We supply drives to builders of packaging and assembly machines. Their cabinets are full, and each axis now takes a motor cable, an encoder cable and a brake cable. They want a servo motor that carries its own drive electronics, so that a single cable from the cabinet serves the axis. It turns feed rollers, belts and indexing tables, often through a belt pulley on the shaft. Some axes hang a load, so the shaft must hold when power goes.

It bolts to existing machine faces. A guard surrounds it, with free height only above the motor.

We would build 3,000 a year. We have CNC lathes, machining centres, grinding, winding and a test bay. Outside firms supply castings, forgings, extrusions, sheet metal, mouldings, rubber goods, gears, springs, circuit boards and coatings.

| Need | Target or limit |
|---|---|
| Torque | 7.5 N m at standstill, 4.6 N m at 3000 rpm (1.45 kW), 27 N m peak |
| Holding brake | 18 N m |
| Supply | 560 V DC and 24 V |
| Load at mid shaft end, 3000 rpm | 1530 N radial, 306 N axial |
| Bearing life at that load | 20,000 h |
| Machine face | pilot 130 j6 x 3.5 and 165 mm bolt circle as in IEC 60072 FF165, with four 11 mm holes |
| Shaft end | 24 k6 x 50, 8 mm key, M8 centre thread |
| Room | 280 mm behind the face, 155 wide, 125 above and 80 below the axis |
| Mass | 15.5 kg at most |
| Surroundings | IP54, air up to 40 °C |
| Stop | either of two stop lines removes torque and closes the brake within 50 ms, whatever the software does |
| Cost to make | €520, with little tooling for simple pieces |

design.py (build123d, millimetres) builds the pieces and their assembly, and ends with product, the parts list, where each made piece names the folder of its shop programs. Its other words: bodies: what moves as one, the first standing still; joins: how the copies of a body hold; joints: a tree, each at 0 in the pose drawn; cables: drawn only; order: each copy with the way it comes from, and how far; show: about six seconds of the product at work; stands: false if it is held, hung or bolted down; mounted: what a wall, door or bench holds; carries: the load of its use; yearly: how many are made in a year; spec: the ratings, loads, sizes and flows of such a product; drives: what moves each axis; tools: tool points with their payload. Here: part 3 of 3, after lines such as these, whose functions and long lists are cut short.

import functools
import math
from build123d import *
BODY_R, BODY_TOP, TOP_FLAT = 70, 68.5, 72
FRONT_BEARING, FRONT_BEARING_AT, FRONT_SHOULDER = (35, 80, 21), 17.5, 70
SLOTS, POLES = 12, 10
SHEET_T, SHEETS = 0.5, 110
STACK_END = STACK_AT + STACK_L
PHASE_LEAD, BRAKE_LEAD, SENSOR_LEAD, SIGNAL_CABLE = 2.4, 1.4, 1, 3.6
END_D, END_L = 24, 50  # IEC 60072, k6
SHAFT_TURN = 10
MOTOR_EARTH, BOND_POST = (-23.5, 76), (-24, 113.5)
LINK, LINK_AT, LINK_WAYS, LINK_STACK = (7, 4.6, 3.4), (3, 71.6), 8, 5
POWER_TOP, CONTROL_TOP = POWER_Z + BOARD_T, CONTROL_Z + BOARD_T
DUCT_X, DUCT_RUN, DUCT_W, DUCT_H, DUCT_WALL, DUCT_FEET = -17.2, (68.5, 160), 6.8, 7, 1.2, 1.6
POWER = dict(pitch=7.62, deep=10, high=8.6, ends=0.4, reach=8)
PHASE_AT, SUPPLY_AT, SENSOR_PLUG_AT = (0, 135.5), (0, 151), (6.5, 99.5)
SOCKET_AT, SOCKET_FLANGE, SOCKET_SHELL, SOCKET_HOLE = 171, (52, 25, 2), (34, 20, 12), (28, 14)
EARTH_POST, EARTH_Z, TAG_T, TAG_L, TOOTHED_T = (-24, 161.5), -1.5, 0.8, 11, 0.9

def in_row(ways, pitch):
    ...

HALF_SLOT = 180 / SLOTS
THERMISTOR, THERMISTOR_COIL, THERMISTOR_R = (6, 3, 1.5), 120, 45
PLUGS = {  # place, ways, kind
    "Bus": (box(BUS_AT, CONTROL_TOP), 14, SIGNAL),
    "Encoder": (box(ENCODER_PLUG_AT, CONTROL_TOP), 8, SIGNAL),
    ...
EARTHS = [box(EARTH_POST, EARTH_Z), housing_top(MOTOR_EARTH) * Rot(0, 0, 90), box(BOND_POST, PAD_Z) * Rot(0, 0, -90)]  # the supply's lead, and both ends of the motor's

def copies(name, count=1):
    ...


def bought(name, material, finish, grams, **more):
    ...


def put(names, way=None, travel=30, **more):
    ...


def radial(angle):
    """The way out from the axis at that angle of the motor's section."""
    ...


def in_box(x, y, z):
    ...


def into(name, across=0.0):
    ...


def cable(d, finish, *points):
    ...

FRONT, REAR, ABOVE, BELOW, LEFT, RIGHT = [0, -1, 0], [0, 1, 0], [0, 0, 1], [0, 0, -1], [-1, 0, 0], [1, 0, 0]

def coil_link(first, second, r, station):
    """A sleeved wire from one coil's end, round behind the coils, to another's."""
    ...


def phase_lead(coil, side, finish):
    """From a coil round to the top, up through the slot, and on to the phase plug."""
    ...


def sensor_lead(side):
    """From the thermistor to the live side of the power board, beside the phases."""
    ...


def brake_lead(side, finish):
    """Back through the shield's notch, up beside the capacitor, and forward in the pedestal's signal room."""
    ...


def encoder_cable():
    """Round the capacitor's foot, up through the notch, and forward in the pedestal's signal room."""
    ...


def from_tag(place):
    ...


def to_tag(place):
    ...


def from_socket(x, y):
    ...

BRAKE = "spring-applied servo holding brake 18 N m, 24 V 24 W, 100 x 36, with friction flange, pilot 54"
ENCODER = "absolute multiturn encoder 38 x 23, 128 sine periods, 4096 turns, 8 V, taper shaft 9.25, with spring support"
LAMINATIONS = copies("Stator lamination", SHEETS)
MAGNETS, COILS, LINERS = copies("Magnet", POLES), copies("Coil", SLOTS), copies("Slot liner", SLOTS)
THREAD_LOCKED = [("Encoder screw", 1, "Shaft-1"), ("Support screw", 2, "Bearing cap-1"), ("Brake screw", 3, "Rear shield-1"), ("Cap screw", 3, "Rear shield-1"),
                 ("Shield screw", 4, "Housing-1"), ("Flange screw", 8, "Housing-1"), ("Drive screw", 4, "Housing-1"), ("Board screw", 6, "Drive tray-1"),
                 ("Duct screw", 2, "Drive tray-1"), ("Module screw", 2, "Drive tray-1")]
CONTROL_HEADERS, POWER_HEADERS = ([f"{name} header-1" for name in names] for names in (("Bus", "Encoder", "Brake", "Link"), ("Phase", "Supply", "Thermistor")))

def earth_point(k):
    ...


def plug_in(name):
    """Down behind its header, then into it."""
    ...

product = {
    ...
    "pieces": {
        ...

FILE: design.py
        "Front circlip": bought("shaft circlip DIN 471 35 x 1.5, groove 33 x 1.6", "spring steel", "blackened spring steel", 4.1),
        "Rear circlip": bought("shaft circlip DIN 471 20 x 1.2, groove 19 x 1.3", "spring steel", "blackened spring steel", 1.3),
        "Wave spring": bought("wave spring washer for bearing 6204, 46.6 x 39.2 x 0.6, free height 3.3, 90 N at 2.2", "spring steel", "bright steel", 2.3, flexible=True),
        "Brake body": bought(BRAKE, "mild steel S235", "zinc steel", 1020),
        "Brake plate": bought(BRAKE, "mild steel S235", "nitrided grey steel", 210),
        "Brake disc": bought(BRAKE, "steel disc with linings", "black linings", 50),
        "Brake hub": bought("toothed hub for an 18 N m holding brake, bore 25 H7 with keyway, 52 x 22", "steel C45", "blackened steel", 145),
        "Encoder body": bought(ENCODER, "aluminium and plastic", "black plastic", 55),
        "Encoder support": bought(ENCODER, "stainless spring steel 301", "steel", 1.6, flexible=True),
        "Encoder shaft": bought(ENCODER, "stainless steel 304", "steel", 22),
        "Hybrid socket": bought("hybrid panel socket 1000 V 20 A, 2 poles and earth, 12 signal pins, IP65", "zinc shell, PBT insert", "nickel", 32),
        "Power module": bought("intelligent power module IM828-XCC, 1200 V 35 A, DIP 36 x 23", "epoxy, ceramic, copper", "black plastic", 7),
        "Link capacitor": bought("DC-link film capacitor 15 uF 900 V, 105 C, 31.5 x 22 x 37, pitch 27.5", "polypropylene film in a potted case", "#8f9499 plastic", 32),
        "Ring terminal": bought("bare ring terminal 1.5 mm2, M3", "copper", "tin", 0.7),
        **{f"{name} {part}": bought(f"keyed {part} {PLUGS[name][1]}-way, pitch {PLUGS[name][2]['pitch']}, {rating}", "PA6-GF30 V0", colour, grams)
           for name, rating, colour, grams in (
               ("Bus", "50 V 1 A", "#e6e0cf plastic", 0.4), ("Encoder", "50 V 1 A", "#e6e0cf plastic", 0.2), ("Thermistor", "50 V 1 A", "#e6e0cf plastic", 0.1),
               ("Brake", "100 V 2 A", "#e6e0cf plastic", 0.2), ("Phase", "1000 V 20 A", "green plastic", 3), ("Supply", "1000 V 20 A", "green plastic", 2))
           for part in ("header", "plug")},
        **{f"Link {part}": bought(f"board-to-board {part} {LINK_WAYS}-way, pitch 1.27, stack {LINK_STACK}, 100 V 1 A", "PA6-GF30 V0", "black plastic", 0.15) for part in ("header", "plug")},
        "Earth label": bought("round adhesive label 13, polyester", "PET", "white plastic", 0.03),
        "Toothed washer": bought("serrated lock washer DIN 6798 A 4.3", "spring steel", "zinc steel", 0.2),
        "Earth lock washer": bought("serrated lock washer DIN 6798 A 3.2", "spring steel", "zinc steel", 0.1),
        "Module washer": bought("small plain washer ISO 7092, 3.2 x 6 x 0.5", "steel strip, cold rolled", "zinc steel", 0.08),
        "Clear cover washer": bought("nylon sealing washer 3.2 x 6 x 0.5", "PA6", "white plastic", 0.01),
        "O-ring": {"bought": "ORING 124x2", "material": "rubber NBR"},
        "Dowel": {"bought": "ISO2338 3x10"},
        "Flange screw": {"bought": "ISO4762 M4x35", "finish": "zinc steel"},
        "Encoder screw": {"bought": "ISO4762 M4x35"},
        "Brake screw": {"bought": "ISO4762 M5x40"},
        "Shield screw": {"bought": "ISO4762 M4x14"},
        "Cap screw": {"bought": "ISO4762 M4x10"},
        "Drive screw": {"bought": "ISO4762 M4x20"},
        "Cover screw": {"bought": "ISO7380 M4x10", "finish": "zinc steel"},
        "Support screw": {"bought": "ISO7045 M3x4"},
        "Socket screw": {"bought": "ISO7045 M3x6", "finish": "zinc steel"},
        "Board screw": {"bought": "ISO7045 M3x6"},
        "Duct screw": {"bought": "ISO7045 M3x10"},
        "Module screw": {"bought": "ISO7045 M3x8"},
        "Earth screw": {"bought": "ISO7045 M3x6"},
        "Lid screw": {"bought": "ISO7045 M3x14", "finish": "zinc steel"},
        "Rear lid screw": {"bought": "ISO7045 M3x10", "finish": "zinc steel"},
        "Clear cover screw": {"bought": "ISO7045 M3x8", "finish": "nickel"},
        "Sealing washer": {"bought": "NYLON M3"},
        "Earth stud": {"bought": "ISO4026 M4x20", "finish": "zinc steel"},
        "Earth nut": {"bought": "ISO4032 M4", "finish": "zinc steel"},
        "Earth washer": {"bought": "ISO7089 M4", "finish": "zinc steel"},
    },
    "bodies": {
        "frame": ["Housing-1"],
        "rotor": ["Shaft-1", "Rotor core-1", *MAGNETS, "Rotor band-1", "Shaft key-1", "Brake key-1", "Shaft cap-1", "Front bearing inner ring-1", "Rear bearing inner ring-1",
                  "Front circlip-1", "Rear circlip-1", "Brake hub-1", "Brake disc-1", "Encoder shaft-1", "Encoder screw-1"]},
    "joints": [{"name": "shaft", "type": "hinge", "on": "frame", "moves": "rotor", "at": [0, FRONT_BEARING_AT + FRONT_BEARING[2] / 2, BODY_R], "axis": FRONT}],
    # 1.6 N m/A: 4.6 N m at 2.9 A and 3000 rpm, 7.5 N m at standstill, 27 N m at 18.8 A
    "drives": [{"joint": "shaft", "by": [LAMINATIONS[SHEETS // 2], "Rotor core-1"], "rated": 4.6, "peak": 27, "speed": 18000, "brake": True}],
    "tools": [{"on": "Shaft-1", "at": [0, -END_L / 2, BODY_R], "payload_kg": 156}],
    "joins": [
        *[[a, b, "glue"] for a, b in zip(LAMINATIONS, LAMINATIONS[1:])],  # bonding varnish
        *[[sheet, "Housing-1", "press"] for sheet in LAMINATIONS],  # shrunk into the housing at 160 C
        ["End insulator-1", LAMINATIONS[0], "glue"], ["End insulator-2", LAMINATIONS[-1], "glue"],
        *[[liner, coil, "glue"] for liner, coil in zip(LINERS, COILS)],  # impregnating resin
        *[[coil, end, "glue"] for coil in COILS for end in copies("End insulator", 2)],
        ["Thermistor-1", COILS[round(THERMISTOR_COIL / 2 / HALF_SLOT)], "glue"],
        ["Rotor core-1", "Shaft-1", "press"],
        *[[magnet, other, "glue"] for magnet in MAGNETS for other in ("Rotor core-1", "Rotor band-1")],
        *[[name, "Shaft-1", "press"] for name in ("Shaft key-1", "Brake key-1", "Shaft cap-1", "Front bearing inner ring-1", "Rear bearing inner ring-1")],  # keyways N9, seats k5
        ["Front circlip-1", "Shaft-1", "snap"], ["Rear circlip-1", "Shaft-1", "snap"], ["Bore circlip-1", "Front flange-1", "snap"],
        ["Front bearing outer ring-1", "Front flange-1", "press"],  # a K6 transition seat; shoulder, shim and circlip hold the ring
        *[[dowel, "Housing-1", "press"] for dowel in copies("Dowel", 4)],
        ["Lead grommet-1", "Housing-1", "snap"], ["Capacitor boot-1", "Link capacitor-1", "press"],
        *[[screw, into_piece, "glue"] for name, count, into_piece in THREAD_LOCKED for screw in copies(name, count)],  # medium thread-locker
        ["Earth label-1", "Front flange-1", "glue"],
        *[[name, "Control board-1", "solder"] for name in CONTROL_HEADERS],
        *[[name, "Power board-1", "solder"] for name in ("Power module-1", "Link capacitor-1", "Link plug-1", *POWER_HEADERS)],
        *[[f"{name} plug-1", f"{name} header-1", "press"] for name in (*PLUGS, "Link")]],  # held by their contacts and a latch

    # Rails, all through the hybrid socket:
    #   DC bus, 250 to 700 V, fused in the cabinet, 3 A rated and 17 A peak: two leads of 1.5 mm2 to the power board's supply header and its 15 uF.
    #     A PWM pulse at peak current moves the link by 27 V. At 780 V the controller shorts the winding through the lower switches; its 5 J alone would reach 1080 V.
    #   Earth: one lead of 1.5 mm2 to the tray, and a second from the tray to the motor's housing, each on a bare face under a serrated washer.
    #   24 V from the cabinet, 1.4 A: bus cable, through its duct, to the control board's 2 A fuse, with both enable lines and both Ethernet ports.
    #   8 V and 3.3 V on the control board, from 24 V. 15 V and 3.3 V on the power board's live side, from enable line A through a reinforced converter.
    # Motor, 18.8 A peak: power module, phase header, three leads of 1.5 mm2 to three coils; the coils are linked in star.
    #   In a short circuit the three shunts trip the module at about 65 A, without the controller.
    # Thermistor: it counts as live, and two 1000 V leads take it to the live side of the power board.
    # Brake, 24 V, 1 A: a switch in each pole on the control board, brake header, two leads. Encoder, 8 V: control board, encoder header, shielded cable.
    # Stop: enable line A feeds the gate supply and the brake's upper switch; line B enables the power module and the brake's lower switch.
    #   Either one, dropped, takes the torque off and closes the brake in about 30 ms, whatever the processors do.
    "cables": [
        phase_lead(1, -1, "brown plastic"), phase_lead(3, 0, "black plastic"), phase_lead(5, 1, "grey plastic"),
        *[coil_link(k, (k + 1) % SLOTS, 39, STACK_END + 12) for k in range(1, SLOTS, 2)],
        *[coil_link(k, k + 5, r, STACK_END + 14) for k, r in ((2, 41.5), (4, 49), (6, 51))],
        *[coil_link(k, (k + 2) % SLOTS, 44, STACK_END + 14) for k in (8, 10)],  # star point
        sensor_lead(-1), sensor_lead(1), brake_lead(-1, "red plastic"), brake_lead(1, "blue plastic"), encoder_cable(),
        *[cable(PHASE_LEAD, finish, from_socket(SUPPLY_AT[0] + across, 3), into("Supply", across)) for across, finish in zip(in_row(2, POWER["pitch"]), ("blue plastic", "red plastic"))],
        cable(PHASE_LEAD, "#7fb22e plastic", from_socket(9, -5), (in_box(1.5, SOCKET_AT - 5, EARTH_Z + 4), LEFT), to_tag(EARTHS[0])),
        cable(PHASE_LEAD, "#7fb22e plastic", from_tag(EARTHS[1]), (in_box(BOND_POST[0], (MOTOR_EARTH[1] + BOND_POST[1]) / 2, -12), ABOVE), to_tag(EARTHS[2])),
        cable(SIGNAL_CABLE, "grey plastic", from_socket(-11, 3.5),
              *[(in_box(DUCT_X, y, POWER_TOP + DUCT_FEET + DUCT_WALL + SIGNAL_CABLE / 2 + 0.1), FRONT) for y in (DUCT_RUN[1] + 1, DUCT_RUN[0] - 3)], (in_box(-10, 53.5, 5), [3, -2, -1.5]), into("Bus"))],
    "order": [
        put("Housing-1"),
        put("Dowel-1", FRONT), put("Dowel-2", REAR, 70), put(["Dowel-3", "Dowel-4"], ABOVE),
        {"group": "stator", "steps": [
            put(LAMINATIONS[0]), *[put(sheet, REAR, 10) for sheet in LAMINATIONS[1:]],
            put("End insulator-1", FRONT), put(LINERS, REAR, 65), put("End insulator-2", REAR),
            put(COILS, in_place="wound"), put("Thermistor-1", REAR)]},
        put("@stator", FRONT, 110),
        {"group": "front end", "steps": [
            put("Front flange-1"), put(["Front bearing outer ring-1", "Front bearing inner ring-1"], FRONT, 50),
            put("Shim ring-1", FRONT), put("Bore circlip-1", FRONT), put("O-ring-1", REAR),
            {"group": "rotor", "steps": [
                put("Shaft-1"), put("Rotor core-1", REAR, 140), *[put(magnet, radial(360 / POLES * k + SHAFT_TURN), 15) for k, magnet in enumerate(MAGNETS)],
                put("Rotor band-1", in_place="wound"), put("Brake key-1", radial(90 + SHAFT_TURN)), put("Brake hub-1", REAR, 50),
                put(["Rear bearing outer ring-1", "Rear bearing inner ring-1"], REAR), put("Rear circlip-1", REAR)]},
            put("@rotor", REAR, 100), put("Front circlip-1", FRONT, 80)]},
        put("@front end", FRONT, 170), put(copies("Flange screw", 8), FRONT, 45),
        {"group": "rear end", "steps": [put("Rear shield-1"), put(["Brake body-1", "Brake plate-1", "Brake disc-1"], FRONT, 40), put(copies("Brake screw", 3), FRONT, 50)]},
        # with the brake held open: the bearing centres the shaft before the disc meets the hub's pointed teeth, and the leads come out behind the shield
        put("@rear end", REAR, 90), put(copies("Shield screw", 4), REAR, 60), put("Wave spring-1", REAR, 40),
        put("Bearing cap-1", REAR, 40), put(copies("Cap screw", 3), REAR, 40),
        put(["Encoder body-1", "Encoder support-1", "Encoder shaft-1"], REAR, 40), put("Encoder screw-1", REAR, 50), put(copies("Support screw", 2), REAR, 35),
        put("Cover gasket-1", REAR), put("Rear cover-1", REAR), put(copies("Cover screw", 8), REAR),
        put("Lead grommet-1", ABOVE), *earth_point(2),
        put("Pedestal gasket-1", ABOVE), put("Pedestal-1", ABOVE), put("Pedestal gasket-2", ABOVE),
        {"group": "tray", "steps": [put("Drive tray-1"), put("Socket gasket-1", BELOW), put("Hybrid socket-1", BELOW), put(copies("Socket screw", 2), BELOW), *earth_point(1)]},
        # the motor's plugs come up through the floor and stand beside the boards, whose headers all lie on top
        put("@tray", ABOVE), put(copies("Drive screw", 4), ABOVE), *earth_point(3),
        {"group": "control", "steps": [put("Control board-1"), put(CONTROL_HEADERS, ABOVE)]},
        put("@control", ABOVE), put(copies("Board screw", 4), ABOVE), plug_in("Encoder"), plug_in("Brake"),
        {"group": "power", "steps": [
            put("Power board-1"), put(POWER_HEADERS, ABOVE), put(["Link plug-1", "Power module-1", "Link capacitor-1"], BELOW), put("Capacitor boot-1", BELOW)]},
        put("@power", ABOVE, 60),  # the module goes down on thermal grease
        put(copies("Module washer", 2), ABOVE), put(copies("Module screw", 2), ABOVE), put(copies("Board screw", 6)[4:], ABOVE),
        put("Cable duct-1", ABOVE), put(copies("Duct screw", 2), ABOVE), *[plug_in(name) for name in ("Thermistor", "Phase", "Supply", "Bus")],
        put("Lid seal-1", ABOVE), put("Drive lid-1", ABOVE), put(copies("Sealing washer", 4), ABOVE), put(copies("Lid screw", 4) + copies("Rear lid screw", 2), ABOVE),
        put("Cover rim-1", ABOVE), put("Clear cover-1", ABOVE), put("Clear cover washer-1", ABOVE), put("Clear cover screw-1", ABOVE),
        put("Earth stud-1", ABOVE), put("Toothed washer-1", ABOVE), put("Earth nut-1", ABOVE), put("Earth washer-1", ABOVE), put("Earth washer-2", ABOVE), put("Earth nut-2", ABOVE),
        put("Earth label-1", ABOVE), put("Shaft key-1", radial(90 + SHAFT_TURN)), put("Shaft cap-1", FRONT, 65)],
    "show": [{"move": {"shaft": 90}, "seconds": 0.7}, {"move": {"shaft": 180}, "seconds": 0.7}, {"move": {"shaft": 270}, "seconds": 0.7},
             {"move": {"shaft": 1080}, "seconds": 2}, {"move": {"shaft": 0}, "seconds": 2}],
    "stands": False,
    "mounted": ["Front flange-1"],
    "carries": [{"on": ["Shaft-1"], "newtons": 1530}],
    "spec": {"grams": 13800, "volts": 560, "watts": 1450, "ip": 54, "mates": [["Front flange-1", "PCD 165"]],
             "loads": [{"on": "Shaft-1", "newtons": 1530, "way": BELOW, "at": [0, -END_L / 2, BODY_R]}, {"on": "Shaft-1", "newtons": 306, "way": REAR, "at": [0, -END_L, BODY_R]},
                       {"joint": "shaft", "newton_metres": 27}]},
}
